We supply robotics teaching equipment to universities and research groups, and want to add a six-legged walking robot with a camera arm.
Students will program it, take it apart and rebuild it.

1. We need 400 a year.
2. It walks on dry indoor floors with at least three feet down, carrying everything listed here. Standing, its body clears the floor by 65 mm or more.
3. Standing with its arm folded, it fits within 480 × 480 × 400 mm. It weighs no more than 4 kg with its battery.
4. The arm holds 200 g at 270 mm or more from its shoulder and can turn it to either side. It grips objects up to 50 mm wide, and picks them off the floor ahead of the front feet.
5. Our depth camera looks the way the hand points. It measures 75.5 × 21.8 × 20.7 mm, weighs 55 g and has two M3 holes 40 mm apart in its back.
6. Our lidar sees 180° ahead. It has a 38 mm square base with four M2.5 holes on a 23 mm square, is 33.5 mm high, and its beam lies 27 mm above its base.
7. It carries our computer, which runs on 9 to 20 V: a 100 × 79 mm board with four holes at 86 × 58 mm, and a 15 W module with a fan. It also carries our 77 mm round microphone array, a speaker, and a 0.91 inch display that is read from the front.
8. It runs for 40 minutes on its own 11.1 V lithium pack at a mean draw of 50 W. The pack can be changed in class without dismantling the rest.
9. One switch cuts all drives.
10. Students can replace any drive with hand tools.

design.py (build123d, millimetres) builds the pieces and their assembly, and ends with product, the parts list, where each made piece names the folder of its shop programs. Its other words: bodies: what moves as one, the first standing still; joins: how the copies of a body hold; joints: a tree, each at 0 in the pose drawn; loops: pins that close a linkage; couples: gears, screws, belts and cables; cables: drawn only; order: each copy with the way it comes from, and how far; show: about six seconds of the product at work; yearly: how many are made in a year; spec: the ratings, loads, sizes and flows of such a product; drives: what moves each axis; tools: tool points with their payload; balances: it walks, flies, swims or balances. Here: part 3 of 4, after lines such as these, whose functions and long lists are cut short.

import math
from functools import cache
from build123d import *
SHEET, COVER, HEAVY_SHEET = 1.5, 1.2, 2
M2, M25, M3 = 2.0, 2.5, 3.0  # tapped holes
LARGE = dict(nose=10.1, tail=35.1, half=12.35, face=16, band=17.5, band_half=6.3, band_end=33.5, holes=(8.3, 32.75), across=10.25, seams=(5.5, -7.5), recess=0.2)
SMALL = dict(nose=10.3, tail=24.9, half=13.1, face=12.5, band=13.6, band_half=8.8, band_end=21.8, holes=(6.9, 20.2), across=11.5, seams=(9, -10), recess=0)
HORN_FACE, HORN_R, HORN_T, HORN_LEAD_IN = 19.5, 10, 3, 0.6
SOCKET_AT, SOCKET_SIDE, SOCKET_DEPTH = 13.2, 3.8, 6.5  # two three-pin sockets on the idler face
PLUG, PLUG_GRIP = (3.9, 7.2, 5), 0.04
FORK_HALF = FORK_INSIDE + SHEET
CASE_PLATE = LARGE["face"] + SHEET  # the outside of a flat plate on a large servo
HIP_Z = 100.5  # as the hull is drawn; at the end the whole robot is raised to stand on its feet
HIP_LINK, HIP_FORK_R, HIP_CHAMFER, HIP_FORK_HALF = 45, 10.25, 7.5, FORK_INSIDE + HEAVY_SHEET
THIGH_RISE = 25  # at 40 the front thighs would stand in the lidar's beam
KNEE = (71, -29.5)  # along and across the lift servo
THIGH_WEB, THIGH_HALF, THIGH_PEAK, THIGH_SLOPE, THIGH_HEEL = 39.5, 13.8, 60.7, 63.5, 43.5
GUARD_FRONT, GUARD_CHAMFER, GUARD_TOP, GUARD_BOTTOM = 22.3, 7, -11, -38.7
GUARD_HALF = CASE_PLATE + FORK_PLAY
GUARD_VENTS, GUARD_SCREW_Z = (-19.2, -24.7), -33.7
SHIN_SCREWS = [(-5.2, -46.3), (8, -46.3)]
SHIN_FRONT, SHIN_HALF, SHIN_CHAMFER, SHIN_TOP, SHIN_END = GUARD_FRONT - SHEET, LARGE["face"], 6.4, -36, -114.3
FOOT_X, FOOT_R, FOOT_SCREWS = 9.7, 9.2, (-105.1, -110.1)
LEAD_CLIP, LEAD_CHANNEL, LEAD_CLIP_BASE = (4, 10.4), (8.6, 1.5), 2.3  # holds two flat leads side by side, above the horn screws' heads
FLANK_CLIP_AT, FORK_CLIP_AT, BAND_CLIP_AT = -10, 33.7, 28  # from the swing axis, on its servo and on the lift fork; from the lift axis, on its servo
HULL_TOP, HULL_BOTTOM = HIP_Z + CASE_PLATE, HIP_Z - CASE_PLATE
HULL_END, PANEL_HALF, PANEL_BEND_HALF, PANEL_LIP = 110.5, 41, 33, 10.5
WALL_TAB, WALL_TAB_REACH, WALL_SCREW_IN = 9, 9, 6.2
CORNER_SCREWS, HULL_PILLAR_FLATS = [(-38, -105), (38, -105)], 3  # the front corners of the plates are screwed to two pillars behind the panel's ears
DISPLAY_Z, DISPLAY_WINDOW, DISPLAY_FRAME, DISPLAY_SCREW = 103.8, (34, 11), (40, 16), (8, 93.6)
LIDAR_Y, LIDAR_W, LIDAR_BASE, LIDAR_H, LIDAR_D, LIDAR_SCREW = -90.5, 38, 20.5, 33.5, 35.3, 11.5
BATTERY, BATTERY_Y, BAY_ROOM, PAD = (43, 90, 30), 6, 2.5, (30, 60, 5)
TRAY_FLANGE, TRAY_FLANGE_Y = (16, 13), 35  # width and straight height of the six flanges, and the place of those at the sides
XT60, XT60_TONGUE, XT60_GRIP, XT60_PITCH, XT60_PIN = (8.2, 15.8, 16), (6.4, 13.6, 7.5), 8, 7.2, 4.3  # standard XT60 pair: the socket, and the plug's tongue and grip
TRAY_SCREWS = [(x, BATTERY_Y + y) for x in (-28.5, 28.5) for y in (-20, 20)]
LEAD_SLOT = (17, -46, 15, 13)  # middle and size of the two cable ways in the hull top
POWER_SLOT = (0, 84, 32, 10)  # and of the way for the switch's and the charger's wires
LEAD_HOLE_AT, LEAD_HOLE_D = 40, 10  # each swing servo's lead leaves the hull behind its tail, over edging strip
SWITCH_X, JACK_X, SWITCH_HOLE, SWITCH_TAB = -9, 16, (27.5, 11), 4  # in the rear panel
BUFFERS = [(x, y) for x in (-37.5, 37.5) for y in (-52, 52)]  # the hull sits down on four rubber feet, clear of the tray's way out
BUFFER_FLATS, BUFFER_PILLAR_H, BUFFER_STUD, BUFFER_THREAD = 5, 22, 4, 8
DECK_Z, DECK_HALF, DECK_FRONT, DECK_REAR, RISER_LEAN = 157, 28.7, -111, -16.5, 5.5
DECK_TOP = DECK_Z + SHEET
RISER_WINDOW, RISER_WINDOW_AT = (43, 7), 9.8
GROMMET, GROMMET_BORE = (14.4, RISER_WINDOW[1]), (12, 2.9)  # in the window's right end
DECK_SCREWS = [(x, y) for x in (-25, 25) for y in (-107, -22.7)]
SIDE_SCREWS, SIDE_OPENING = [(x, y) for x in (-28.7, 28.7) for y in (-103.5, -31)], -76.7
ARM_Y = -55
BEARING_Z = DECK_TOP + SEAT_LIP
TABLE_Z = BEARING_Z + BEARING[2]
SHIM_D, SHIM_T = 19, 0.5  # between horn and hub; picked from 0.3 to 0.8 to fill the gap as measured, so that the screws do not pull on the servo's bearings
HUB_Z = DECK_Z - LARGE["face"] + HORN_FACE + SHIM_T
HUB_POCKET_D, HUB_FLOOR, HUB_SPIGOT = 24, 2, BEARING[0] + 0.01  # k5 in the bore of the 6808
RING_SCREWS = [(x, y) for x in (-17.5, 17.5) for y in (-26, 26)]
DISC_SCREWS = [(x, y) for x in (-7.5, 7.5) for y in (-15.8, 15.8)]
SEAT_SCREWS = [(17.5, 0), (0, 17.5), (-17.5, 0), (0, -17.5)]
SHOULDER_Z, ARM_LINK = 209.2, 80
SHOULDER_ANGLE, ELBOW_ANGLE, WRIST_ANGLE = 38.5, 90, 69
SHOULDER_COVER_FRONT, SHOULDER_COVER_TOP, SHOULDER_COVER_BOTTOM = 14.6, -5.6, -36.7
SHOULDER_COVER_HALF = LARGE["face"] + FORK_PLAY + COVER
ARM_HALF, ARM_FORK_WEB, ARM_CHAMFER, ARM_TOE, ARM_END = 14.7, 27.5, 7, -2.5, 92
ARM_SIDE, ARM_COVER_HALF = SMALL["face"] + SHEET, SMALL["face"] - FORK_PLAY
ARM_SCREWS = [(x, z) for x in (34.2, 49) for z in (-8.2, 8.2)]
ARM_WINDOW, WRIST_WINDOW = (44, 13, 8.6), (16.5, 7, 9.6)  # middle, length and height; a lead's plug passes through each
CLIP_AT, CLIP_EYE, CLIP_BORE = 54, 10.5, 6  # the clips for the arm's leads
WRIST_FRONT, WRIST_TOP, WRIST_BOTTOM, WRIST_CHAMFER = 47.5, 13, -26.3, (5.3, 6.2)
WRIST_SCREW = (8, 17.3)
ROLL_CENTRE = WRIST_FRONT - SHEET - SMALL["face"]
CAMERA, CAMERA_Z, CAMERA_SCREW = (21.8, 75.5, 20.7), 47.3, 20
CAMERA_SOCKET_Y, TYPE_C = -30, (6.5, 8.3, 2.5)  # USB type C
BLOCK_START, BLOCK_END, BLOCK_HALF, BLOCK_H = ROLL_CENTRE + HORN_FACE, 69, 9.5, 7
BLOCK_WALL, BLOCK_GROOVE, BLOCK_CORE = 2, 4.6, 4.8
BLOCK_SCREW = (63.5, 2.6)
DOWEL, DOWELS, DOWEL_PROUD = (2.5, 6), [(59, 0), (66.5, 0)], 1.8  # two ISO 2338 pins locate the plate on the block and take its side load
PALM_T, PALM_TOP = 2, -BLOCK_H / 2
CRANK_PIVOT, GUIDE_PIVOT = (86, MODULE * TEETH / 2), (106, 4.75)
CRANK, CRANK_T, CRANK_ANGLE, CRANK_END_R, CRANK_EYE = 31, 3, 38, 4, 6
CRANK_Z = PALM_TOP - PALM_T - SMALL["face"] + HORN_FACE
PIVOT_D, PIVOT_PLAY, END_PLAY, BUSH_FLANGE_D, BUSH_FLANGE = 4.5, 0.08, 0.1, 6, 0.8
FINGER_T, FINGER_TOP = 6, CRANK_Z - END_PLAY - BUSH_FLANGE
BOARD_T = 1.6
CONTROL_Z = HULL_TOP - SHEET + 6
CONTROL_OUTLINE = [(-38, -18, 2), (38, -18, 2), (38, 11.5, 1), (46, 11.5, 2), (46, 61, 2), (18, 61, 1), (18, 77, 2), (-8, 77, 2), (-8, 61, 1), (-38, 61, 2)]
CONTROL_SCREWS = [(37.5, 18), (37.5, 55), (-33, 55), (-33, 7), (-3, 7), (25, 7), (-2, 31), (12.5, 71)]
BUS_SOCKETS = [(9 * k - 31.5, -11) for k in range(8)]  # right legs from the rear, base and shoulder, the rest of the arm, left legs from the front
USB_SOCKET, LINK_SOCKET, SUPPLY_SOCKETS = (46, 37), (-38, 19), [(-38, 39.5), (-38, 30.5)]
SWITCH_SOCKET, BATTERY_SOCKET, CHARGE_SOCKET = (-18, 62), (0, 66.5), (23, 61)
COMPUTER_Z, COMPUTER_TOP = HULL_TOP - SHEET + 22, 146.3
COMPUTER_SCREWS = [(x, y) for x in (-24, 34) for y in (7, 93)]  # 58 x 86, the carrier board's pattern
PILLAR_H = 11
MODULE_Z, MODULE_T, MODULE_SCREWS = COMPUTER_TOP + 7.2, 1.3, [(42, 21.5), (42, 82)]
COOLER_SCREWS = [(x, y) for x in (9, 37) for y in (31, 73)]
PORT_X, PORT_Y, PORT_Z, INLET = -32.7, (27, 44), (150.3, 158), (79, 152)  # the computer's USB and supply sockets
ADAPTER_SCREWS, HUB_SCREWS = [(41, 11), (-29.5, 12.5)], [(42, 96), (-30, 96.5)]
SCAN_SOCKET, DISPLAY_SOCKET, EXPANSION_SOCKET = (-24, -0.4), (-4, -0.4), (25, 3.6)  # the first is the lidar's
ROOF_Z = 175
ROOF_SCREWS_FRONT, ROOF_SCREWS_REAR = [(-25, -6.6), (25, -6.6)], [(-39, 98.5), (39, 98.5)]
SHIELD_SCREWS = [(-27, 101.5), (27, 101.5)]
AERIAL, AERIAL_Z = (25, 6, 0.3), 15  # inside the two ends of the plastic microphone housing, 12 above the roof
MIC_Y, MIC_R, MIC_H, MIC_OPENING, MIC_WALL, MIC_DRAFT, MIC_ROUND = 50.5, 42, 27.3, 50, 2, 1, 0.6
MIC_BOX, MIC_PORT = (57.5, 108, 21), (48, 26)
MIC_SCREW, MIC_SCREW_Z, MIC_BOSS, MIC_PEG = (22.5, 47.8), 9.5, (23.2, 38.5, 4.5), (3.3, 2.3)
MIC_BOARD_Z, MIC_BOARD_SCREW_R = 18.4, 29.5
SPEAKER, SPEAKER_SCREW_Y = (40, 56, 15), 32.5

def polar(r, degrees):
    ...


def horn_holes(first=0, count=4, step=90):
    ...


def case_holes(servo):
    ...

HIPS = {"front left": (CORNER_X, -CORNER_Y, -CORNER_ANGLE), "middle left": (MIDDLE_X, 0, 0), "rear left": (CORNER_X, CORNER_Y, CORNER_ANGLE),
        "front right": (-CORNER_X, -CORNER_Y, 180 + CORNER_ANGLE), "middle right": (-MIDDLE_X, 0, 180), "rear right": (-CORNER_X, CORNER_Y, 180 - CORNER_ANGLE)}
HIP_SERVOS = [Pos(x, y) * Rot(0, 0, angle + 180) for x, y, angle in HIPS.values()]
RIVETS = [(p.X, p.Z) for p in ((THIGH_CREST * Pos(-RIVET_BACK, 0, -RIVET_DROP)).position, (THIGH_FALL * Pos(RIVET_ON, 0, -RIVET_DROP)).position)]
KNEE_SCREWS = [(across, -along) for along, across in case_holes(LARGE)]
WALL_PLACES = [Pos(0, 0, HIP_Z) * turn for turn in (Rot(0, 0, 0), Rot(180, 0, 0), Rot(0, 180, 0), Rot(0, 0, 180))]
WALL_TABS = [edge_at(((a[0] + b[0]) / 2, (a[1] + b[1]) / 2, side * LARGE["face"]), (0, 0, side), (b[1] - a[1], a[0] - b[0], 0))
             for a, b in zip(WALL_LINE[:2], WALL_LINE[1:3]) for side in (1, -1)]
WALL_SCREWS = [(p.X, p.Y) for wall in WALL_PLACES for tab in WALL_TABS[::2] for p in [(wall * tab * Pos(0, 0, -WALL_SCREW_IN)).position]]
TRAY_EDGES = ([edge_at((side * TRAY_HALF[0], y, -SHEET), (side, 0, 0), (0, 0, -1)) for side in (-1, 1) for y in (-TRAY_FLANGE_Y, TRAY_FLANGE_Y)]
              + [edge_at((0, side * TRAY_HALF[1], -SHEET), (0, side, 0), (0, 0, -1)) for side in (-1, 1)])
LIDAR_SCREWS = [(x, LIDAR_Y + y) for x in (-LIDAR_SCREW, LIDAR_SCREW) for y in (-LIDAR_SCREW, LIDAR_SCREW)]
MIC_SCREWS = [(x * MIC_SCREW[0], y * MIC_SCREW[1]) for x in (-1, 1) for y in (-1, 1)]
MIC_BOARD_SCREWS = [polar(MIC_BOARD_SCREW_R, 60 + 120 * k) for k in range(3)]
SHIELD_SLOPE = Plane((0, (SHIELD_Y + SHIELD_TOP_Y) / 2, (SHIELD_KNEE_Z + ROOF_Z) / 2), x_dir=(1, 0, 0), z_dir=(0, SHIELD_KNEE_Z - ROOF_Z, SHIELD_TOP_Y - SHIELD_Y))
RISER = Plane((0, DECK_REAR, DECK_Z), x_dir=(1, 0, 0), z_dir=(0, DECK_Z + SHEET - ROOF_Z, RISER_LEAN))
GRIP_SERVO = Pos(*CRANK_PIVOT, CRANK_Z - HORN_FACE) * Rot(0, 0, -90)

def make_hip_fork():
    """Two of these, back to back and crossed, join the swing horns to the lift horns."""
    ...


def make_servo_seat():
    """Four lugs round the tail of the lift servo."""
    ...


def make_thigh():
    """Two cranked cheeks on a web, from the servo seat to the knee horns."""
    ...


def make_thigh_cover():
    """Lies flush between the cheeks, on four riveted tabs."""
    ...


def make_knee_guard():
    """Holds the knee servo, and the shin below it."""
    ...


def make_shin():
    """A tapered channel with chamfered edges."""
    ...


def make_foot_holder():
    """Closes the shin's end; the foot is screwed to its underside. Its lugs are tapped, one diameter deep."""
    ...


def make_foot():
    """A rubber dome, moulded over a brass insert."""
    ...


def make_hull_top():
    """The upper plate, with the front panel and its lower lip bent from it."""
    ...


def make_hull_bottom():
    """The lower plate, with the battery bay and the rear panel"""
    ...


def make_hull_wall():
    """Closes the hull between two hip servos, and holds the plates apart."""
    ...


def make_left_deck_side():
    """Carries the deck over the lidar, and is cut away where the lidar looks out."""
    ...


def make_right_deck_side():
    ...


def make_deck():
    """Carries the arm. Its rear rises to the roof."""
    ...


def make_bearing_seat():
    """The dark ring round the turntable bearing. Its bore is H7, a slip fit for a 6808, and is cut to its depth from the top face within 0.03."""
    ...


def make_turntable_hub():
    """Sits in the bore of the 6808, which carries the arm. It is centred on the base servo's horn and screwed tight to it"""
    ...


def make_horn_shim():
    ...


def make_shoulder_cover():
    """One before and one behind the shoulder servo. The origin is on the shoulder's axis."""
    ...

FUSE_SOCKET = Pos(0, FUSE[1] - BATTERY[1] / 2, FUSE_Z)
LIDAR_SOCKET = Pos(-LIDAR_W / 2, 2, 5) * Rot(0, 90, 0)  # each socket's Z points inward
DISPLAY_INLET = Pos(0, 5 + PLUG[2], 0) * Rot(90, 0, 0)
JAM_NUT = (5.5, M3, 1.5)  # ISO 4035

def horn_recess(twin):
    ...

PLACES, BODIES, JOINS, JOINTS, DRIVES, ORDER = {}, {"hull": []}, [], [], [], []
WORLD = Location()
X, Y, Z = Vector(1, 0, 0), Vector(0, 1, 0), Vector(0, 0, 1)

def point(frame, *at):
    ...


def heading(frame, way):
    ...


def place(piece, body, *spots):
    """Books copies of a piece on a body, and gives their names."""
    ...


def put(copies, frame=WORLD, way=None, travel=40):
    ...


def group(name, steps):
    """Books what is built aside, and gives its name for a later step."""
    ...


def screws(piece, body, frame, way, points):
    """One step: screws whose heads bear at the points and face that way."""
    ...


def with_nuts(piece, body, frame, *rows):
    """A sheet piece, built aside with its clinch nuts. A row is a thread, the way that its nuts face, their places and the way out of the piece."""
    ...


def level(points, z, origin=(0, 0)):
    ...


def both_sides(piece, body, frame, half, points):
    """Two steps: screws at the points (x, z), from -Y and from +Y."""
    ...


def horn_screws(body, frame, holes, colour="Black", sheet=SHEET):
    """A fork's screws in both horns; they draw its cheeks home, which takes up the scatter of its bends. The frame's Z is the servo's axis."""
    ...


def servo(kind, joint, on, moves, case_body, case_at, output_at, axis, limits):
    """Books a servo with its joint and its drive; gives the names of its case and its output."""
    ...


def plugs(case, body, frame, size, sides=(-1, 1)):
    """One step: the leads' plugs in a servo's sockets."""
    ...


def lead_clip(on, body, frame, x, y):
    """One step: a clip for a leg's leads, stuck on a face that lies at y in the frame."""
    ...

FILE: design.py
def plugged_unit(piece, frame, socket):
    """A unit on the hull, built aside with its lead's plug."""
    unit, plug = place(piece, "hull", frame), place("Signal plug", "hull", frame * socket)
    JOINS.append([*plug, *unit, "press"])
    return group(piece.lower(), [put(unit), put(plug, frame * socket, -Z, 10)])


def build_leg(name):
    """A leg from the foot up. Its lift and knee servos' outputs face the robot's front. Gives its frames and its parts' names."""
    x, y, angle = HIPS[name]
    hip, thigh, shin = (f"{name} {part}" for part in ("hip", "thigh", "shin"))
    rear = 1 if x > 0 else -1
    across = Rot(90 * rear, 0, 0)
    at_hip = Pos(x, y, HIP_Z) * Rot(0, 0, angle)
    at_lift = at_hip * Pos(HIP_LINK, 0, 0)
    at_thigh = at_lift * Rot(0, -THIGH_RISE, 0)
    at_knee = at_thigh * Pos(KNEE[0], 0, KNEE[1])
    at_shin = at_knee * Rot(0, THIGH_RISE, 0)
    at_foot = at_shin * Pos(FOOT_X, 0, SHIN_END)
    cases = (at_hip * Rot(0, 0, 180), at_thigh * across, at_shin * Rot(0, 90, 0) * across)
    raising = heading(at_hip, -Y)
    swing = servo("Large", f"{name} swing", "hull", hip, "hull", cases[0], at_hip, [0, 0, 1], [-45, 45])
    lift = servo("Large", f"{name} lift", hip, thigh, thigh, cases[1], at_lift * across, raising, [-58 - THIGH_RISE, 102 - THIGH_RISE])  # 80 degrees each way from where the knee is level with the lift axis
    knee = servo("Large", f"{name} knee", thigh, shin, shin, cases[2], at_knee * across, raising, [THIGH_RISE - 90, THIGH_RISE + 50])

    insert, foot = place("Foot insert", shin, at_foot), place("Foot", shin, at_foot)
    JOINS.append([*foot, *insert, "overmould"])
    sole = group(f"{name} foot", [
        put(insert), put(foot, at_foot, -Z, 15), put(place("Foot holder", shin, at_foot), at_foot, Z, 15),
        screws("Bright screw M3x6", shin, at_foot, Z, [(0, 0, HEAVY_SHEET)])])
    channel = with_nuts("Shin", shin, at_shin, (M2, -X, [(SHIN_FRONT - SHEET, 0, GUARD_SCREW_Z)], -X),
                        *[(M2, -Y * side, [(u, side * (SHIN_HALF - SHEET), z) for u, z in SHIN_SCREWS], -X) for side in (-1, 1)])
    lower = group(shin, [
        put(channel), put(sole, at_shin, -Z, 20),
        *both_sides("Black screw M2x4", shin, at_shin, SHIN_HALF, [(FOOT_X, z) for z in FOOT_SCREWS]),
        put(place("Knee guard", shin, at_shin), at_shin, X, 45),
        *both_sides("Black screw M2x5", shin, at_shin, GUARD_HALF, SHIN_SCREWS),
        screws("Black screw M2x5", shin, at_shin, X, [(GUARD_FRONT, 0, GUARD_SCREW_Z)]),
        put(knee, at_shin, Z, 45),
        *both_sides("Bright screw M2x6", shin, at_shin, GUARD_HALF, KNEE_SCREWS[:2]),
        *both_sides("Black screw M2x6", shin, at_shin, GUARD_HALF, KNEE_SCREWS[2:]),
        plugs(knee[0], shin, cases[2], LARGE, (rear,))])
    frame = with_nuts("Thigh", thigh, at_thigh, (M2, X, [(THIGH_WEB + SHEET, u, v) for u, v in horn_holes()], X))
    cheeks, cover = f"Thigh-{len(PLACES['Thigh'])}", place("Thigh cover", thigh, at_thigh)
    rivets = both_sides("Push rivet", thigh, at_thigh, FORK_HALF, RIVETS)
    JOINS.extend([rivet, sheet, "snap"] for step in rivets for rivet in step["put"] for sheet in (cheeks, *cover))
    upper = group(thigh, [
        put(frame), put(place("Servo seat", thigh, at_thigh), at_thigh, -X, 15),
        screws("Black screw M2x5", thigh, at_thigh, -X, [(THIGH_WEB - SHEET, u, v) for u, v in horn_holes()]),
        put(cover, at_thigh, X + Z, 45), *rivets, put(lift, at_thigh, -X, 20),
        *both_sides("Black screw M2x6", thigh, at_thigh, GUARD_HALF, case_holes(LARGE)[2:]),
        plugs(lift[0], thigh, cases[1], LARGE, (rear,)), lead_clip(lift[0], thigh, at_thigh, BAND_CLIP_AT, rear * (LARGE["band"] - LARGE["recess"]))])
    crossed = at_lift * Rot(0, 0, 180) * Rot(90, 0, 0)
    forks = [with_nuts("Hip fork", hip, fork, (M2, -X, [(HIP_LINK / 2 - HEAVY_SHEET, u, v) for u, v in horn_holes(0, 2, 180)], -X)) for fork in (at_hip, crossed)]
    cross = group(hip, [
        put(forks[0]), put(forks[1], at_hip, X, 10),
        *[screws("Black screw M2x6", hip, fork, -X, [(HIP_LINK / 2 - HEAVY_SHEET, u, v) for u, v in horn_holes(90, 2, 180)]) for fork in (at_hip, crossed)]])
    whole = group(f"{name} leg", [
        put(upper), put(lower, at_shin, X - Z, 60), *horn_screws(thigh, at_knee * across, horn_holes()),
        put(cross, at_hip, -X, 30), *horn_screws(hip, at_lift * across, horn_holes(), sheet=HEAVY_SHEET),
        lead_clip(f"Hip fork-{len(PLACES['Hip fork'])}", hip, at_hip, FORK_CLIP_AT, rear * HIP_FORK_HALF)])
    clipped = group(f"{name} swing servo", [put(swing), lead_clip(swing[0], "hull", at_hip, FLANK_CLIP_AT, rear * LARGE["half"])])
    return {"at": at_hip, "thigh": at_thigh, "rear": rear, "cases": cases, "swing": swing, "clipped": clipped, "whole": whole}


def build_link(name, kind, joint, moves, frame, next_frame, limits, sockets):
    """An arm link round the servo of the next joint, with a plug in each of these sockets."""
    case_at = frame * Pos(ARM_LINK, 0, 0) * Rot(0, 180, 0) * Rot(90, 0, 0)
    unit = servo(kind, joint, name, moves, name, case_at, next_frame * Rot(90, 0, 0), [1, 0, 0], limits)
    halves = (frame, frame * Rot(180, 0, 0))
    sides = [with_nuts("Arm side", name, half, (M2, X, [(ARM_FORK_WEB + SHEET, u, v) for u, v in horn_holes(-45, 2)], -Y)) for half in halves]
    covers = [with_nuts("Arm cover", name, half, *[(M25, -Y * side, [(x, side * (ARM_COVER_HALF - SHEET), z) for x, z in ARM_SCREWS[1::2]], -Z) for side in (-1, 1)]) for half in halves]
    clip = place("Cable clip", name, frame * Pos(CLIP_AT, -ARM_SIDE, 0) * Rot(90, 0, 0))
    JOINS.append([*clip, f"Arm side-{len(PLACES['Arm side'])}", "glue"])
    return case_at, group(name, [
        put(unit), *[put(side, half, Y, 30) for side, half in zip(sides, halves)],
        *both_sides("Bright screw M2x6", name, frame, ARM_SIDE, [(ARM_LINK - along, z) for along, z in case_holes(SMALL)]),
        *[put(cover, half, Z, 20) for cover, half in zip(covers, halves)],
        *both_sides("Black screw M2.5x5", name, frame, ARM_SIDE, ARM_SCREWS),
        put(place("Arm fork", name, frame), frame, -X, 10),
        screws("Black screw M2x5", name, frame, -X, [(ARM_FORK_WEB - SHEET, u, v) for u, v in horn_holes(45)]),
        plugs(unit[0], name, case_at, SMALL, sockets), put(clip, frame, -Y, 15)])


def pivot_post(at):
    """One step: a post on the gripper's plate."""
    return put(place("Pivot post", "hand", WRIST * Pos(*at, PALM_TOP)), WRIST, Z, 15)


def build_jaw(side, turn, crank_body):
    """A guide link and a finger. The right ones are the left ones turned over."""
    link, finger, way = f"{side} link", f"{side} finger", 1 if side == "left" else -1
    reach = polar(CRANK, CRANK_ANGLE)
    pivot, pin, link_pin = ((x + dx, way * (y + dy)) for (x, y), (dx, dy) in ((GUIDE_PIVOT, (0, 0)), (CRANK_PIVOT, reach), (GUIDE_PIVOT, reach)))
    at_finger = WRIST * Pos(*pin, FINGER_TOP - FINGER_T / 2) * turn
    bone, tip = place("Finger", finger, at_finger), place("Finger tip", finger, at_finger)
    JOINS.append([*tip, *bone, "press"])
    jaw = group(finger, [put(bone), put(tip, WRIST, X, 15)])
    axis, swing = heading(WRIST, Z * way), [GRIP_RANGE[0] - 1, GRIP_RANGE[1] + 1]
    JOINTS.append({"name": link, "type": "hinge", "on": "hand", "moves": link, "at": point(WRIST, *pivot, CRANK_Z), "axis": axis, "range": swing})
    JOINTS.append({"name": finger, "type": "hinge", "on": crank_body, "moves": finger, "at": point(WRIST, *pin, CRANK_Z), "axis": heading(WRIST, -Z * way), "range": swing})
    LOOPS.append({"between": [finger, link], "at": point(WRIST, *link_pin, CRANK_Z), "axis": axis})
    return [pivot_post(pivot),
            put(place("Guide link", link, WRIST * Pos(*pivot, CRANK_Z) * Rot(0, 0, way * CRANK_ANGLE)), WRIST, Z, 15),
            screws("Bright screw M3x16", "hand", WRIST, Z, level([pivot], PIVOT_TOP)),
            put(place("Jam nut", "hand", WRIST * Pos(*pivot, PALM_TOP - PALM_T - JAM_NUT[2])), WRIST, -Z, 12),
            put(place("Pivot bush", finger, *[WRIST * Pos(*p, FINGER_TOP) for p in (pin, link_pin)]), WRIST, -Z, 40), put(jaw, WRIST, X, 60),
            screws("Bright screw M3x16", finger, WRIST, Z, level([pin, link_pin], PIVOT_TOP)),
            put(place("Jam nut", finger, *[WRIST * Pos(*p, FINGER_TOP - FINGER_T - JAM_NUT[2]) for p in (pin, link_pin)]), WRIST, -Z, 12)]


def build_buffer(number, spot):
    """The same rubber foot as a leg's, built aside, for the stud of a pillar under the hull."""
    at = Pos(*spot, HULL_BOTTOM - BUFFER_PILLAR_H)
    insert, foot = place("Foot insert", "hull", at), place("Foot", "hull", at)
    JOINS.append([*foot, *insert, "overmould"])
    return group(f"buffer {number}", [put(insert), put(foot, at, -Z, 15)])


LEGS = {name: build_leg(name) for name in HIPS}

# The hull, with its hip servos, display and lidar
LIDAR_AT, DISPLAY_AT = Pos(0, LIDAR_Y, HULL_TOP), Pos(0, SHEET - HULL_END, DISPLAY_Z)
hull_top = place("Hull top", "hull", WORLD)
standoffs = [place(f"Standoff {size}", "hull", *[Pos(p) for p in level(points, HULL_TOP - SHEET)]) for size, points in (("M3x22", COMPUTER_SCREWS), ("M2.5x6", CONTROL_SCREWS))]
JOINS.extend([copy, *hull_top, "press"] for copies in standoffs for copy in copies)
HIP_SCREWS = [point(frame, *hole)[:2] for frame in HIP_SERVOS for hole in case_holes(LARGE)]
rear_panel = Pos(0, HULL_END, HIP_Z) * Rot(-90, 0, 0)
hull_bottom = with_nuts("Hull bottom", "hull", WORLD, (M3, Z, level(TRAY_SCREWS, HULL_BOTTOM + SHEET), Z))
switch = place("Main switch", "hull", rear_panel * Pos(SWITCH_X, 0, 0))
JOINS.append([*switch, "Hull bottom-1", "snap"])
walls = [with_nuts("Hull wall", "hull", wall, *[(M2, -Z * side, [point(tab, -SHEET, 0, -WALL_SCREW_IN) for tab in WALL_TABS[k::2]], -X) for k, side in enumerate((1, -1))]) for wall in WALL_PLACES]
deck_sides = [with_nuts(f"{name} deck side", "hull", WORLD, (M3, Z, level(SIDE_SCREWS[pair], HULL_TOP + SHEET), inward), (M3, -Z, level(DECK_SCREWS[pair], DECK_Z - SHEET), inward))
              for name, pair, inward in (("Right", slice(2), X), ("Left", slice(2, 4), -X))]
linings = (place("Lead edging", "hull", *[Pos(side * LEAD_SLOT[0], LEAD_SLOT[1], HULL_TOP - SHEET / 2) for side in (-1, 1)])
           + place("Power edging", "hull", Pos(*POWER_SLOT[:2], HULL_TOP - SHEET / 2)))
belly = group("belly", [
    put(hull_bottom), put(place("Belly edging", "hull", *[at * Pos(LEAD_HOLE_AT, 0, HULL_BOTTOM + SHEET / 2) for at in HIP_SERVOS]), WORLD, Z, 10),
    put(switch, WORLD, Y, 25), put(place("Charge socket", "hull", rear_panel * Pos(JACK_X, 0, 0)), WORLD, Y, 20),
    put(place("Socket nut", "hull", rear_panel * Pos(JACK_X, 0, -SHEET - 4)), WORLD, -Y, 15),
    put(place("Buffer pillar", "hull", *[Pos(p) for p in level(BUFFERS, HULL_BOTTOM - BUFFER_PILLAR_H)]), WORLD, -Z, 30),
    screws("Button screw M3x6", "hull", WORLD, Z, level(BUFFERS, HULL_BOTTOM + SHEET))])
MAIN = [
    put(hull_top), *[put(copies, WORLD, -Z, 60) for copies in standoffs], put(linings, WORLD, Z, 30),
    *[put(leg["clipped"], WORLD, -Z, 50) for leg in LEGS.values()],
    screws("Black screw M2x6", "hull", WORLD, Z, level(HIP_SCREWS, HULL_TOP)),
    *[put(wall, WORLD, -Z, 50) for wall in walls], put(place("Hull pillar", "hull", *[Pos(p) for p in level(CORNER_SCREWS, HIP_Z)]), WORLD, -Z, 50),
    screws("Black screw M2x5", "hull", WORLD, Z, level(WALL_SCREWS + CORNER_SCREWS, HULL_TOP)),
    *[put(side, WORLD, Z, 45) for side in deck_sides],
    screws("Button screw M3x5", "hull", WORLD, -Z, level(SIDE_SCREWS, HULL_TOP - SHEET)),
    put(plugged_unit("Lidar", LIDAR_AT, LIDAR_SOCKET), WORLD, Z, 50),
    screws("Button screw M2.5x6", "hull", WORLD, -Z, level(LIDAR_SCREWS, HULL_TOP - SHEET)),
    {"put": plugged_unit("Display", DISPLAY_AT, DISPLAY_INLET), "path": [[0, 12, 0], [0, 0, -45]]},
    screws("Bright screw M3x5", "hull", WORLD, -Y, [(side * DISPLAY_SCREW[0], -HULL_END, DISPLAY_SCREW[1]) for side in (-1, 1)]),
    put(belly, WORLD, -Z, 45),
    screws("Black screw M2x6", "hull", WORLD, -Z, level(HIP_SCREWS, HULL_BOTTOM)),
    screws("Black screw M2x5", "hull", WORLD, -Z, level(WALL_SCREWS + CORNER_SCREWS, HULL_BOTTOM)),
    *[put(build_buffer(k, spot), WORLD, -Z, 20) for k, spot in enumerate(BUFFERS, 1)],
    *[plugs(leg["swing"][0], "hull", leg["cases"][0], LARGE, (leg["rear"],)) for leg in LEGS.values()]]
for name, leg in LEGS.items():
    MAIN += [put(leg["whole"], leg["at"], X, 60), *horn_screws(f"{name} hip", leg["at"], horn_holes(), sheet=HEAVY_SHEET)]

# The deck, with the turntable and the shoulder
TABLE = Pos(0, ARM_Y, 0)
BASE_CASE = TABLE * Pos(0, 0, DECK_Z - LARGE["face"]) * Rot(0, 0, 90)
SHOULDER = TABLE * Pos(0, 0, SHOULDER_Z)
SHOULDER_CASE = SHOULDER * Rot(0, -90, 0) * Rot(0, 0, 180)
UPPER_ARM = SHOULDER * Rot(0, 0, 90) * Rot(180, 0, 0) * Rot(0, SHOULDER_ANGLE, 0)
FOREARM = UPPER_ARM * Pos(ARM_LINK, 0, 0) * Rot(0, ELBOW_ANGLE, 0)
WRIST = FOREARM * Pos(ARM_LINK, 0, 0) * Rot(0, WRIST_ANGLE, 0)
base = servo("Large", "base", "hull", "turntable", "hull", BASE_CASE, BASE_CASE, [0, 0, 1], [-120, 120])
shoulder = servo("Large", "shoulder", "turntable", "upper arm", "turntable", SHOULDER_CASE, UPPER_ARM * Rot(90, 0, 0), [1, 0, 0], [-SHOULDER_ANGLE, 180 - SHOULDER_ANGLE])
seat, hub = place("Bearing seat", "hull", TABLE * Pos(0, 0, DECK_TOP)), place("Turntable hub", "turntable", TABLE * Pos(0, 0, HUB_Z))
rings = place("Bearing outer ring", "hull", TABLE * Pos(0, 0, BEARING_Z)) + place("Bearing inner ring", "turntable", TABLE * Pos(0, 0, BEARING_Z))
JOINS.append([*hub, rings[1], "press"])
slewing_ring = group("slewing ring", [put(hub), put(rings, WORLD, Z, 15), put(seat, WORLD, -Z, 15)])
shoulder_covers = place("Shoulder cover", "turntable", SHOULDER, SHOULDER * Rot(0, 0, 180))
SHOULDER_CLIP = SHOULDER * Pos(-6, SHOULDER_COVER_FRONT, -27) * Rot(-90, 0, 0)
LEAD_WAY = RISER.location * Pos((GROMMET[0] - RISER_WINDOW[0]) / 2, RISER_WINDOW_AT, 0)
shoulder_clip = place("Cable clip", "turntable", SHOULDER_CLIP)
JOINS.append([*shoulder_clip, shoulder_covers[1], "glue"])
deck = group("deck", [
    put(with_nuts("Deck", "hull", WORLD, (M3, -Z, level(ROOF_SCREWS_FRONT, ROOF_Z - SHEET), Y), (M3, -Z, level(RING_SCREWS, DECK_Z, (0, ARM_Y)), -Z))),
    put(base, WORLD, -Z, 20),
    screws("Countersunk screw M2x6", "hull", BASE_CASE, Z, level(case_holes(LARGE)[:2], CASE_PLATE)),
    screws("Black screw M2x6", "hull", BASE_CASE, Z, level(case_holes(LARGE)[2:], CASE_PLATE)),
    *[screws("Black screw M3x6", "turntable", BASE_CASE, Z * side, [(0, 0, side * (HORN_FACE - horn_recess(True)))]) for side in (1, -1)],  # the lower one keeps the idler horn on
    plugs(base[0], "hull", BASE_CASE, LARGE, (1,)),
    put(place("Horn shim", "turntable", TABLE * Pos(0, 0, HUB_Z - SHIM_T)), WORLD, Z, 30), put(slewing_ring, WORLD, Z, 30),
    screws("Black screw M2x5", "turntable", TABLE, Z, level(horn_holes(), HUB_Z + HUB_FLOOR)),
    put(place("Turntable ring", "hull", TABLE * Pos(0, 0, TABLE_Z)), WORLD, Z, 20),
    screws("Button screw M3x14", "hull", TABLE, Z, level(RING_SCREWS, TABLE_Z + SHEET)),
    put(place("Turntable disc", "turntable", TABLE * Pos(0, 0, TABLE_Z)), WORLD, Z, 20),
    screws("Button screw M2.5x6", "turntable", TABLE, Z, level(DISC_SCREWS, TABLE_Z + SHEET)),
    put(place("Shoulder seat", "turntable", TABLE * Pos(0, 0, TABLE_Z + SHEET)), WORLD, Z, 20),
    screws("Button screw M2.5x8", "turntable", TABLE, Z, level(SEAT_SCREWS, TABLE_Z + 2 * SHEET)),
    put(shoulder, WORLD, Z, 20),
    *[screws("Bright screw M2x6", "turntable", SHOULDER_CASE, Z * side, level(case_holes(LARGE)[2:], side * GUARD_HALF)) for side in (-1, 1)],
    put(shoulder_covers[:1], WORLD, -Y, 70), {"put": shoulder_covers[1:], "path": [[0, 10, 0], [0, 0, 60]]},
    *[screws("Bright screw M2x6", "turntable", SHOULDER_CASE, Z * side, level(case_holes(LARGE)[:2], side * SHOULDER_COVER_HALF)) for side in (-1, 1)],
    plugs(shoulder[0], "turntable", SHOULDER_CASE, LARGE, (1,)), put(shoulder_clip, WORLD, Z, 40), put(place("Grommet", "hull", LEAD_WAY), LEAD_WAY, -Z, 30)])
PACK_PLUG = Pos(*BATTERY_SOCKET, CONTROL_Z - XT60[2])
control_board, battery_socket = place("Control board", "hull", Pos(0, 0, CONTROL_Z)), place("Battery socket", "hull", Pos(*BATTERY_SOCKET, CONTROL_Z))
JOINS.append([*battery_socket, *control_board, "solder"])
MAIN += [
    put(group("control board", [put(control_board), put(battery_socket, WORLD, -Z, 10)]), WORLD, Z, 45),
    screws("Button screw M2.5x6", "hull", WORLD, Z, level(CONTROL_SCREWS, CONTROL_Z + BOARD_T)),
    put(deck, WORLD, Z, 50), screws("Button screw M3x5", "hull", WORLD, Z, level(DECK_SCREWS, DECK_TOP))]

# The computer stack, the roof and the microphone array
MIC = Pos(0, MIC_Y, ROOF_Z + SHEET)
PANE_AT = SHIELD_SLOPE.location * Pos(0, 0, SHEET)
shield = with_nuts("Rear shield", "hull", WORLD, (M3, Z, level(SHIELD_SCREWS, HULL_TOP + SHEET), -Y), (M3, -Z, level(ROOF_SCREWS_REAR, ROOF_Z - SHEET), -Y))
pane = place("Shield pane", "hull", PANE_AT)
JOINS.append(["Rear shield-1", *pane, "glue"])
back = group("shield", [put(shield), put(pane, WORLD, -Y, 20)])
END_WALL = Pos(0, MIC_BOX[1] / 2 - MIC_WALL, 0) * Rot(90 + MIC_DRAFT, 0, 0)
AERIALS = [MIC * Rot(0, 0, turn) * END_WALL * Pos(0, AERIAL_Z, 0) for turn in (0, 180)]
housing, aerials = place("Microphone housing", "hull", MIC), place("Aerial", "hull", *AERIALS)
speaker, gasket = place("Speaker", "hull", MIC), place("Speaker gasket", "hull", MIC * Pos(0, 0, SPEAKER[2]))
JOINS.extend([*([copy, *housing, "glue"] for copy in aerials), [*gasket, *speaker, "glue"]])
ears = group("microphone", [
    put(housing), put(aerials, WORLD, -Z, 30), put(place("Microphone array", "hull", MIC * Pos(0, 0, MIC_BOARD_Z)), WORLD, -Z, 30),
    screws("Tapping screw 2.2x6.5", "hull", MIC, -Z, level(MIC_BOARD_SCREWS, MIC_BOARD_Z))])

roof = group("roof", [
    put(with_nuts("Roof", "hull", Pos(0, 0, ROOF_Z), (M3, -Z, level(MIC_SCREWS, 0, (0, MIC_Y)), -Z), (M25, -Z, [(0, MIC_Y + side * SPEAKER_SCREW_Y, 0) for side in (-1, 1)], -Z))),
    put(speaker, WORLD, Z, 10), put(gasket, WORLD, Z, 10),
    screws("Button screw M2.5x5", "hull", MIC, Z, [(0, side * SPEAKER_SCREW_Y, 2) for side in (-1, 1)]),
    put(ears, WORLD, Z, 25), screws("Bright screw M3x14", "hull", MIC, Z, level(MIC_SCREWS, MIC_SCREW_Z))])
PILLAR_TOP = COMPUTER_TOP + PILLAR_H
module = group("module", [
    put(place("Computer cooler", "hull", WORLD)), put(place("Computer module", "hull", WORLD), WORLD, -Z, 10),
    screws("Black screw M2x4", "hull", WORLD, -Z, level(COOLER_SCREWS, MODULE_Z))])
carrier, usb_hub = place("Computer carrier", "hull", WORLD), place("USB hub", "hull", Pos(0, 0, PILLAR_TOP))
computer = group("computer", [put(carrier), put(module, WORLD, X, 50), screws("Bright screw M2.5x5", "hull", WORLD, Z, level(MODULE_SCREWS, MODULE_Z + MODULE_T))])
side_plugs = place("USB plug", "hull", *[Pos(PORT_X, y, z) for y in PORT_Y for z in PORT_Z]) + place("Supply plug", "hull", Pos(PORT_X, *INLET))
JOINS.extend([copy, *carrier, "press"] for copy in side_plugs)
MAIN += [
    put(computer, WORLD, Z, 90),
    screws("Button screw M3x12", "hull", WORLD, Z, level(COMPUTER_SCREWS, COMPUTER_TOP)),
    put(place("Board pillar", "hull", *[Pos(p) for p in level(ADAPTER_SCREWS + HUB_SCREWS, COMPUTER_TOP)]), WORLD, Z, 90),
    put(place("Adapter board", "hull", Pos(0, 0, PILLAR_TOP)), WORLD, Z, 70), put(usb_hub, WORLD, Z, 70),
    screws("Bright screw M2.5x5", "hull", WORLD, Z, level(ADAPTER_SCREWS + HUB_SCREWS, PILLAR_TOP + BOARD_T)),
    put(side_plugs, WORLD, -X, 20), put(back, WORLD, Y, 130), screws("Button screw M3x5", "hull", WORLD, -Z, level(SHIELD_SCREWS, HULL_TOP - SHEET)),
    put(roof, WORLD, Z, 50), screws("Button screw M3x5", "hull", WORLD, Z, level(ROOF_SCREWS_FRONT + ROOF_SCREWS_REAR, ROOF_Z + SHEET))]

# The arm. Folding the wrist down, the roll servo's tail comes to the forearm at 103 degrees.
ELBOW_CASE, upper_arm = build_link("upper arm", "Elbow", "elbow", "forearm", UPPER_ARM, FOREARM, [-110 - ELBOW_ANGLE, 110 - ELBOW_ANGLE], (-1, 1))
PITCH_CASE, forearm = build_link("forearm", "Small", "wrist pitch", "wrist", FOREARM, WRIST, [-110 - WRIST_ANGLE, 103 - WRIST_ANGLE], (-1,))
ROLL_CASE = WRIST * Pos(ROLL_CENTRE, 0, 0) * Rot(0, 90, 0)
roll = servo("Hand", "wrist roll", "wrist", "hand", "wrist", ROLL_CASE, ROLL_CASE, heading(WRIST, X), [-120, 120])
CAMERA_AT = WRIST * Pos(WRIST_FRONT - SHEET, 0, CAMERA_Z)
camera, camera_plug = place("Camera body", "wrist", CAMERA_AT), place("Camera plug", "wrist", CAMERA_AT * Pos(0, CAMERA_SOCKET_Y, 0))
JOINS.append([*camera_plug, *camera, "press"])
bracket = with_nuts("Camera bracket", "wrist", WRIST, (M25, -X, [(WRIST_FRONT - 2 * SHEET, side * WRIST_SCREW[0], WRIST_SCREW[1]) for side in (-1, 1)], -X))
eye = group("camera", [
    put(camera + place("Camera window", "wrist", CAMERA_AT)), put(camera_plug, WRIST, -X, 10), put(bracket, WRIST, -X, 10),
    screws("Button screw M3x6", "wrist", CAMERA_AT, -X, [(-SHEET, side * CAMERA_SCREW, 0) for side in (-1, 1)])])
block, dowels = place("Gripper block", "hand", WRIST), place("Dowel", "hand", *[WRIST * Pos(p) for p in level(DOWELS, PALM_TOP - DOWEL_PROUD)])
JOINS.extend([dowel, *block, "press"] for dowel in dowels)
dowelled_block = group("block", [put(block), put(dowels, WRIST, -Z, 10)])
wrist = group("wrist", [
    put(place("Wrist housing", "wrist", WRIST)), put(roll, WRIST, -X, 65),
    screws("Bright screw M2x6", "wrist", ROLL_CASE, Z, level(case_holes(SMALL), ARM_SIDE)),
    screws("Black screw M3x6", "hand", ROLL_CASE, Z, [(0, 0, HORN_FACE - horn_recess(False))]),
    plugs(roll[0], "wrist", ROLL_CASE, SMALL), put(eye, WRIST, Z, 20),
    screws("Button screw M2.5x5", "wrist", WRIST, X, [(WRIST_FRONT, side * WRIST_SCREW[0], WRIST_SCREW[1]) for side in (-1, 1)]),
    put(dowelled_block, WRIST, X, 25),
    screws("Black screw M2x4", "hand", WRIST, X, [(BLOCK_START + BLOCK_WALL, u, v) for u, v in horn_holes(0, 2, 180)])])

# The gripper: jaws shut at 0.7 degrees of the cranks, and 60 apart at 78
LOOPS, GRIP_RANGE, PIVOT_TOP = [], [0.7 - CRANK_ANGLE, 78 - CRANK_ANGLE], CRANK_Z + CRANK_T + END_PLAY
GRIP_CASE = WRIST * GRIP_SERVO
at_crank = WRIST * Pos(*CRANK_PIVOT, CRANK_Z) * Rot(0, 0, CRANK_ANGLE)
idle_pivot = (CRANK_PIVOT[0], -CRANK_PIVOT[1])
grip = servo("Hand", "gripper", "hand", "drive crank", "hand", GRIP_CASE, at_crank * Pos(0, 0, -HORN_FACE), heading(WRIST, Z), GRIP_RANGE)
JOINTS.append({"name": "idle crank", "type": "hinge", "on": "hand", "moves": "idle crank", "at": point(WRIST, *idle_pivot, CRANK_Z), "axis": heading(WRIST, Z), "range": [-GRIP_RANGE[1] - 1, 1 - GRIP_RANGE[0]]})
gripper = group("gripper", [
    put(place("Gripper plate", "hand", WRIST)), put(grip, WRIST, -Z, 15),
    screws("Black screw M2x6", "hand", GRIP_CASE, Z, level(case_holes(SMALL), SMALL["face"] + PALM_T)),
    screws("Black screw M3x6", "drive crank", GRIP_CASE, Z, [(0, 0, HORN_FACE - horn_recess(False))]),
    put(place("Drive crank", "drive crank", at_crank), WRIST, Z, 15),
    screws("Black screw M2x6", "drive crank", at_crank, Z, level(horn_holes(0, 2, 180), CRANK_T)),
    pivot_post(idle_pivot), screws("Bright screw M3x5", "hand", WRIST, -Z, level([idle_pivot], PALM_TOP - PALM_T)),
    put(place("Idle crank", "idle crank", WRIST * Pos(*idle_pivot, CRANK_Z + CRANK_T) * Rot(180, 0, 0) * Rot(0, 0, CRANK_ANGLE)), WRIST, Z, 15),
    screws("Bright screw M3x4", "hand", WRIST, Z, level([idle_pivot], PIVOT_TOP)),
    *build_jaw("left", Rot(0, 0, 0), "drive crank"), *build_jaw("right", Rot(180, 0, 0), "idle crank"),
    plugs(grip[0], "hand", GRIP_CASE, SMALL, (-1,))])
for body, frame, unit in (("upper arm", UPPER_ARM, upper_arm), ("forearm", FOREARM, forearm), ("wrist", WRIST, wrist)):
    MAIN += [put(unit, frame, X, 120), *horn_screws(body, frame * Rot(90, 0, 0), horn_holes(-90, 3), "Bright")]
MAIN += [{"put": gripper, "path": [[3 * v for v in heading(WRIST, -Z)], [80 * v for v in heading(WRIST, X)]]},
         screws("Button screw M2.5x8", "hand", WRIST, -Z, [(BLOCK_SCREW[0], side * BLOCK_SCREW[1], PALM_TOP - PALM_T) for side in (-1, 1)])]

# The battery comes last. The pack is pressed into its tray on the bench, where it can be seen; both go into the hull together, and it is plugged in behind the tray.
BAY = Pos(0, BATTERY_Y, HULL_BOTTOM)
battery, pad = place("Battery", "hull", BAY), place("Battery pad", "hull", Pos(0, BATTERY_Y, HULL_TOP - SHEET - PAD[2]))
fuse, tray = place("Fuse", "hull", BAY * FUSE_SOCKET), place("Battery tray", "hull", BAY)
tray_pads = place("Tray pad", "hull", *[BAY * edge * Pos(-SHEET, 0, -(TRAY_FLANGE[1] + 2 * SHEET) / 2) * Rot(0, -90, 0) for edge in TRAY_EDGES])
battery_plug = place("Battery plug", "hull", PACK_PLUG)
JOINS.extend([[*pad, *hull_top, "glue"], *([copy, *tray, "glue"] for copy in tray_pads), [*fuse, *battery, "press"], [*battery_plug, *battery_socket, "press"]])
pack = group("battery", [put(battery), put(fuse, WORLD, -Y, 25)])
loaded_tray = group("tray", [put(tray), put(tray_pads, WORLD, Z, 20), put(pack, WORLD, Z, 25)])
MAIN += [put(pad, WORLD, -Z, 130), put(loaded_tray, WORLD, -Z, 130), screws("Button screw M3x5", "hull", WORLD, -Z, level(TRAY_SCREWS, HULL_BOTTOM - SHEET)),
         put(battery_plug, WORLD, -Z, 130)]
ORDER += MAIN


# ---------------------------------------------------------------- cables

SERVO_LEAD, SIGNAL_LEAD, USB_LEAD, POWER_WIRE, AERIAL_LEAD = 1.4, 2, 3, 3, 1.1  # a servo lead is flat, of three wires of 22 AWG
SUPPLY_LEAD = 2  # flat, of two wires of 18 AWG
LEAD_STACK, LEAD_ROW = 1.5, LEAD_CHANNEL[0] / 2  # the pitch of servo leads that lie face to face, and edge to edge
BOARD_TOP = CONTROL_Z + BOARD_T
BUS_PLUG_TOP = BOARD_TOP + 8.8  # of a mated JST PHD plug
SCAN_PLUG_Z = PILLAR_TOP + BOARD_T + 1.9  # the middle of the lidar's JST ZH plug
BESIDE_FORK = FORK_HALF + 3.5  # clear of the horn screws
IN_CLIP = LEAD_CLIP_BASE + LEAD_CHANNEL[1] / 2
TRUNK_Z = 110  # in the hull the legs' leads run above the tray's flanges
UNDER_BELLY = CASE_PLATE + 1.5  # a swing servo's lead hugs it, and stays 3.5 above the lowest horn screws


def lead(d, *stretches, finish="black rubber"):
    """A cable along corner points, which it rounds. A stretch is a body, a frame and points in that frame."""
    bodies, corners = zip(*[(body, (frame * Pos(p)).position) for body, frame, *points in stretches for p in points])
    runs = [b - a for a, b in zip(corners, corners[1:])]
    turns = [0, *(math.tan(math.radians(a.get_angle(b)) / 2) for a, b in zip(runs, runs[1:])), 0]
    room = [run.length / max(a + b, 1e-6) for run, a, b in zip(runs, turns, turns[1:])]
    cuts = [0, *(turn * min(a, b, 6 * d) for turn, a, b in zip(turns[1:], room, room[1:])), 0]
    through = []
    for k, run in enumerate(runs):
        way = run.normalized()
        ends = [(bodies[k], corners[k] + way * cuts[k]), (bodies[k + 1], corners[k + 1] - way * cuts[k + 1])]
        if run.length - cuts[k] - cuts[k + 1] < d:
            ends = ends[1:] if k else ends[:1]
        through += [[body, [round(v, 2) for v in at], [round(v, 4) for v in way]] for body, at in ends]
    return {"d": d, "finish": finish, "through": through}


def plugged(size, side, out):
    """From the plug in a servo's socket, straight out to that distance from the middle of the case."""
    return [(SOCKET_AT, side * SOCKET_SIDE, -depth) for depth in (size["face"] + PLUG[2] - SOCKET_DEPTH, out)]


def from_socket(socket, way, top):
    """Up from one of the three ways of a socket on the control board."""
    x, y = BUS_SOCKETS[socket]
    return [(x + way * LEAD_STACK, y, z) for z in (BUS_PLUG_TOP, top)]


def leg_leads(name, number):
    """Each servo has its own lead from the board. Those of lift and knee leave the hull at half its height, and follow the leg's rear side."""
    leg, rear = LEGS[name], LEGS[name]["rear"]
    swing, lift, knee = leg["cases"]
    hip, thigh, shin = (f"{name} {part}" for part in ("hip", "thigh", "shin"))

    def behind(body, frame, *points):
        return body, frame, *[(x, rear * y, z) for x, y, z in points]

    def into_hull(way, z):
        """From the socket down through the hull top, and along the battery."""
        x, y, arch = rear * (LEAD_SLOT[0] + 2.7 + way * LEAD_STACK), LEAD_SLOT[1] + 3 * (number - 1), BUS_PLUG_TOP + 14 - 3 * number
        along = [[], [(31.5, -38), (31.5, -15)], [(28.7, -36), (28.7, 45)]][number]
        return "hull", WORLD, *from_socket(5 + number if rear > 0 else 2 - number, rear * way, arch), (x, y, arch), (x, y, z), *[(rear * u, v, z) for u, v in along]

    def to_lift_axis(way, z):
        """Along the swing servo's flank, through a loop that is long enough for the whole swing, and over the lift axis."""
        flank, on_flank, on_fork = LARGE["half"] + 1, LARGE["half"] + IN_CLIP, HIP_FORK_HALF + IN_CLIP
        high = TRUNK_Z - HIP_Z + (z if number < 2 else 2 + z / 3)  # behind a rear servo's tail they lie flat, over the pack's wires
        round_tail = [(-42, flank, high)] if number < 2 else [(-42, -6, high), (-42, flank, high)]
        return (into_hull(way, TRUNK_Z + z),
                behind("hull", leg["at"], *round_tail, (-33, flank, high), (-23, flank, z), (FLANK_CLIP_AT - 5, on_flank, z), (FLANK_CLIP_AT + 9, on_flank, z)),
                behind(hip, leg["at"], (6, 37, z), (21, 39, z), (FORK_CLIP_AT - 8, on_fork, z), (FORK_CLIP_AT + 5, on_fork, z), (HIP_LINK, BESIDE_FORK + 3, z)))

    side, on_band, lowest = LEAD_ROW / 2, LARGE["band"] - LARGE["recess"] + IN_CLIP, TRUNK_Z - 1.5 * LEAD_ROW
    return [
        lead(SERVO_LEAD, into_hull(-1, lowest), ("hull", swing, (LEAD_HOLE_AT, 0, lowest - HIP_Z), (LEAD_HOLE_AT, 0, -UNDER_BELLY), *plugged(LARGE, rear, UNDER_BELLY)[::-1])),
        lead(SERVO_LEAD, *to_lift_axis(1, side), (thigh, lift, *plugged(LARGE, rear, BESIDE_FORK + 1)[::-1])),
        lead(SERVO_LEAD, *to_lift_axis(0, -side),
             behind(thigh, leg["thigh"], (BAND_CLIP_AT - 6, on_band, -side), (BAND_CLIP_AT + 4.5, on_band, -side), (THIGH_WEB, BESIDE_FORK, -side), (THIGH_WEB + 10, BESIDE_FORK, -side),
                    (KNEE[0], BESIDE_FORK + 3, KNEE[1])),
             (shin, knee, *plugged(LARGE, rear, BESIDE_FORK + 1)[::-1]))]


def over_axis(body, frame, out):
    """The arm's leads cross each joint on its axis, outside the right cheek, where their length is the same at every angle."""
    return body, frame, (0, -BESIDE_FORK - out, 0)


def into_link(body, frame, case):
    """Along the fork, through both windows of the link, and into the servo at its end."""
    x = ARM_WINDOW[0] - 4
    return over_axis(body, frame, 0), (body, frame, (x, 2 - BESIDE_FORK, 2), (x, UNDER_FORK, 2)), (body, case, *plugged(SMALL, -1, UNDER_FORK)[::-1])


def out_of_link(body, frame, case):
    """Out of a link's servo, back through its windows and through its clip."""
    x, clip = ARM_WINDOW[0] - 0.5, 2.2 - ARM_SIDE - CLIP_EYE
    return (body, case, *plugged(SMALL, 1, UNDER_FORK)), (body, frame, (x, UNDER_FORK, -2), (x, clip, 0), (CLIP_AT + 1, clip, 0))


def along_links(out, in_clip):
    """Up the arm's right side, over each joint's axis and through each link's clip."""
    clip = in_clip - ARM_SIDE - CLIP_EYE
    return [stretch for body, frame in (("upper arm", UPPER_ARM), ("forearm", FOREARM))
            for stretch in (over_axis(body, frame, out), (body, frame, (CLIP_AT - 8, clip, 0), (CLIP_AT + 8, clip, 0)))]


def through_riser(x, behind, before, y=0):
    """Forward through the grommet, which holds the hull's end of each loop."""
    return "hull", LEAD_WAY, (x, y, -behind), (x, y, before)


def base_loop(rise):
    """From the grommet to the shoulder's axis, with the length to wind round the shoulder when the base turns."""
    return "hull", TABLE, (-16, 32, 192 + rise), (-46, 60, 194 + rise), (-66, 40, 196 + rise), (-34 + rise, 3 + rise, 200 + 2 * rise)


def switch_wire(side):
    """From the socket at the board's rear edge, down through the hull top."""
    x, tab, high = SWITCH_SOCKET[0] + side * XT60_PITCH / 2, SWITCH_X + side * SWITCH_TAB, BOARD_TOP + 4.2
    return lead(POWER_WIRE, ("hull", WORLD, (x, SWITCH_SOCKET[1] - 8, high), (x, SWITCH_SOCKET[1] + 8, high), (tab, POWER_SLOT[1], high), (tab, POWER_SLOT[1], HIP_Z), (tab, HULL_END - 17, HIP_Z)), finish=RED)


def pack_wire(side, finish):
    """From the plug to the pack. Its loop lets the plug be drawn while the pack lies in its bay."""
    y, back = BATTERY_SOCKET[1] + side * XT60_PITCH / 2, CONTROL_Z - XT60[2] - XT60_GRIP
    return lead(POWER_WIRE, ("hull", WORLD, (0, y, back), (0, y, back - 9), (side * 18, y, back - 9), (side * 18, y, back + 9), (side * 18, PACK_END - 0.5, back + 9)), finish=finish)


def aerial_lead(aerial, side):
    """Down the housing's wall, through the roof, and to the wireless card on the carrier."""
    return lead(AERIAL_LEAD, ("hull", aerial, (0, 0, AERIAL[2] + 0.6), (0, 2 - AERIAL_Z, AERIAL[2] + 0.6)),
                ("hull", MIC, (-23.5, side * 36, 2), (-30, side * 5, 5), (-30, side * 5, -7)), ("hull", WORLD, (-10, MIC_Y + side * 5, 168), (-10, MIC_Y + side * 5, COMPUTER_TOP)))


UNDER_FORK, BEHIND_ROLL = HORN_FACE - 2.2, SMALL["face"] + 2.7
UNDER_BASE = DECK_Z - LARGE["face"] - HULL_TOP - 2.5
RIGHT_EDGE, PLUG_LEAD = CONTROL_OUTLINE[0][0], PORT_X - 6
PACK_END, RED = BATTERY_Y + BATTERY[1] / 2, "#b3201b plastic"
CABLES = [
    *[cable for k, name in enumerate(HIPS) for cable in leg_leads(name, k % 3)],
    # base and shoulder; the loop between the grommet and the shoulder's clip gives the base its whole range
    lead(SERVO_LEAD, ("hull", WORLD, *from_socket(3, 1, 139), (-15, -18, 139), (-15, -31, 139), (-15, -31, HULL_TOP + 2.5)), ("hull", BASE_CASE, *plugged(LARGE, 1, UNDER_BASE)[::-1])),
    lead(SERVO_LEAD, ("hull", WORLD, *from_socket(3, -1, 144), (-18, -8, 151)), through_riser(-3.8, 5.5, 7),
         ("hull", TABLE, (-21, 34, 180), (-46, 42, 181), (-46, 25, 182)), ("turntable", SHOULDER_CLIP, (-14, 0, CLIP_EYE), (25.5, 0, CLIP_EYE)),
         ("turntable", TABLE, (19.5, SOCKET_SIDE, 182)), ("turntable", SHOULDER_CASE, *plugged(LARGE, 1, 18.8)[::-1])),
    # elbow and on to the wrist pitch; wrist roll and on to the gripper
    lead(SERVO_LEAD, ("hull", WORLD, *from_socket(4, 1, 145), (-10.5, -4.5, 152)), through_riser(3.8, 9, 7.5, SERVO_LEAD / 2),
         ("hull", TABLE, (-11, 33.5, 187)), base_loop(3.8), *into_link("upper arm", UPPER_ARM, ELBOW_CASE)),
    lead(SERVO_LEAD, *out_of_link("upper arm", UPPER_ARM, ELBOW_CASE), *into_link("forearm", FOREARM, PITCH_CASE)),
    lead(SERVO_LEAD, ("hull", WORLD, *from_socket(4, -1, 144), (-10.5, -6, 151)), through_riser(3.8, 7.5, 9, -SERVO_LEAD / 2),
         ("hull", TABLE, (-11, 31.5, 186)), base_loop(2.3), *along_links(LEAD_STACK, 0.75), over_axis("wrist", WRIST, 0),
         ("wrist", WRIST, (WRIST_WINDOW[0], -BESIDE_FORK - 0.5, 1), (WRIST_WINDOW[0], -16.7, -1), (ROLL_CENTRE - BEHIND_ROLL, -16.7, -SOCKET_AT)), ("wrist", ROLL_CASE, *plugged(SMALL, -1, BEHIND_ROLL)[::-1])),
    lead(SERVO_LEAD, ("wrist", ROLL_CASE, *plugged(SMALL, 1, BEHIND_ROLL)), ("wrist", WRIST, (ROLL_CENTRE - BEHIND_ROLL, 16.5, -SOCKET_AT), (ROLL_CENTRE, 16.5, -SOCKET_AT), (ROLL_CENTRE, 15, -31), (51, -12, -32)),
         ("hand", WRIST, (57, -28, -16), (68, -16, -36)), ("hand", GRIP_CASE, *plugged(SMALL, -1, 18)[::-1])),
    # camera, lidar, display, microphone array, speaker and aerials
    lead(USB_LEAD, ("hull", WORLD, (PLUG_LEAD, PORT_Y[0] - 7.5, PORT_Z[1]), (PLUG_LEAD, 10, PORT_Z[1]), (PLUG_LEAD, -3.5, 167)), through_riser(0, 10.5, 8), base_loop(0),
         *along_links(3.8, -1.45), over_axis("wrist", WRIST, 2.4), ("wrist", CAMERA_AT, (-22, CAMERA_SOCKET_Y, 0), (-10, CAMERA_SOCKET_Y, 0))),
    lead(SIGNAL_LEAD, ("hull", LIDAR_AT * LIDAR_SOCKET, (0, 0, 0), (0, 0, -10)),
         ("hull", WORLD, (-29, -45, 123), (-29, -22, 149), (SCAN_SOCKET[0], -8, 149), (SCAN_SOCKET[0], -8, SCAN_PLUG_Z), (SCAN_SOCKET[0], SCAN_SOCKET[1] + 3, SCAN_PLUG_Z))),
    lead(SERVO_LEAD, ("hull", WORLD, (DISPLAY_SOCKET[0], DISPLAY_SOCKET[1] + 3, 161.5), (DISPLAY_SOCKET[0], -7, 161.5), (DISPLAY_SOCKET[0], -14, 153.5), (-14.5, -18, 153.5), (-14.5, -44, 153.5), (-14.5, -44, 108),
                      (0, -70, 108)), ("hull", DISPLAY_AT * DISPLAY_INLET, (0, 0, -12), (0, 0, 0))),
    lead(USB_LEAD, ("hull", WORLD, (PLUG_LEAD, PORT_Y[0] - 7.5, PORT_Z[0]), (PLUG_LEAD, 9, PORT_Z[0]), (-57, 9, PORT_Z[0] + 6), (-52, 34, 166), (-30, MIC_Y, 166)), ("hull", MIC, (-30, 0, 8), (-25, 0, MIC_BOARD_Z - 4), (-25, 0, MIC_BOARD_Z))),
    *[lead(SERVO_LEAD, ("hull", MIC, (SPEAKER[0] / 2, y, 6), (27, y, 6), (27, y, MIC_BOARD_Z)), finish=finish) for y, finish in ((-2, RED), (2, "black rubber"))],
    *[aerial_lead(aerial, side) for aerial, side in zip(AERIALS, (1, -1))],
    # control board to computer, and computer to hub
    lead(SIGNAL_LEAD, ("hull", WORLD, (RIGHT_EDGE + 3, LINK_SOCKET[1], BOARD_TOP + 2.4), (-50, LINK_SOCKET[1], BOARD_TOP + 2.4), (-50, PORT_Y[1], PORT_Z[0]), (PORT_X - 11, PORT_Y[1], PORT_Z[0]))),
    lead(SIGNAL_LEAD, ("hull", WORLD, (PLUG_LEAD, PORT_Y[1] + 7.5, PORT_Z[1]), (PLUG_LEAD, 66, PORT_Z[1]), (-41, 78, 162), (-41, 101, PILLAR_TOP + 0.8), (-33.7, 101, PILLAR_TOP + 0.8))),
    # supplies
    lead(SUPPLY_LEAD, ("hull", WORLD, (RIGHT_EDGE + 7, SUPPLY_SOCKETS[0][1], BOARD_TOP + 3), (-48, SUPPLY_SOCKETS[0][1], BOARD_TOP + 3), (-48, *INLET), (PORT_X - 9, *INLET))),

    lead(SUPPLY_LEAD, ("hull", WORLD, (RIGHT_EDGE + 7, SUPPLY_SOCKETS[1][1], BOARD_TOP + 3), (-53, SUPPLY_SOCKETS[1][1], BOARD_TOP + 3), (-53, 90, PILLAR_TOP + 0.8), (-33.7, 90, PILLAR_TOP + 0.8))),
    pack_wire(-1, RED), pack_wire(1, "black rubber"), switch_wire(-1), switch_wire(1),
    lead(SERVO_LEAD, ("hull", WORLD, (CHARGE_SOCKET[0], CHARGE_SOCKET[1] - 3, BOARD_TOP + 3), (CHARGE_SOCKET[0], 76, BOARD_TOP + 3), (12, POWER_SLOT[1], BOARD_TOP + 3),
                      (12, POWER_SLOT[1], HIP_Z), (JACK_X, 92, HIP_Z), (JACK_X, HULL_END - 13, HIP_Z)))]


# All that is booked is raised until the feet stand on the floor, at z = 0.
RISE = FOOT_R - SHIN_END - HIP_Z - (Rot(0, -THIGH_RISE, 0) * Pos(KNEE[0], 0, KNEE[1])).position.Z
for spots in PLACES.values():
    spots[:] = [Pos(0, 0, RISE) * spot for spot in spots]
for at in [hinge["at"] for hinge in JOINTS + LOOPS] + [at for cable in CABLES for _, at, _ in cable["through"]]:
    at[2] = round(at[2] + RISE, 3)


def copies(piece, shape):
    return [at * shape for at in PLACES[piece]]


if __name__ == "__main__":
    assembly = Compound(children=[
        *copies("Foot", make_foot()),  # Foot
        *copies("Foot holder", make_foot_holder()),  # Foot holder
        *copies("Shin", make_shin()),  # Shin
        *copies("Knee guard", make_knee_guard()),  # Knee guard
        *copies("Thigh", make_thigh()),  # Thigh
        *copies("Thigh cover", make_thigh_cover()),  # Thigh cover
        *copies("Servo seat", make_servo_seat()),  # Servo seat
        *copies("Hip fork", make_hip_fork()),  # Hip fork
        *copies("Hull top", make_hull_top()),  # Hull top
        *copies("Hull bottom", make_hull_bottom()),  # Hull bottom
        *copies("Hull wall", make_hull_wall()),  # Hull wall
        *copies("Right deck side", make_right_deck_side()),  # Right deck side
        *copies("Left deck side", make_left_deck_side()),  # Left deck side
        *copies("Bearing seat", make_bearing_seat()),  # Bearing seat
        *copies("Turntable hub", make_turntable_hub()),  # Turntable hub
        *copies("Horn shim", make_horn_shim()),  # Horn shim
        *copies("Shoulder cover", make_shoulder_cover()),  # Shoulder cover
        *copies("Deck", make_deck()),  # Deck
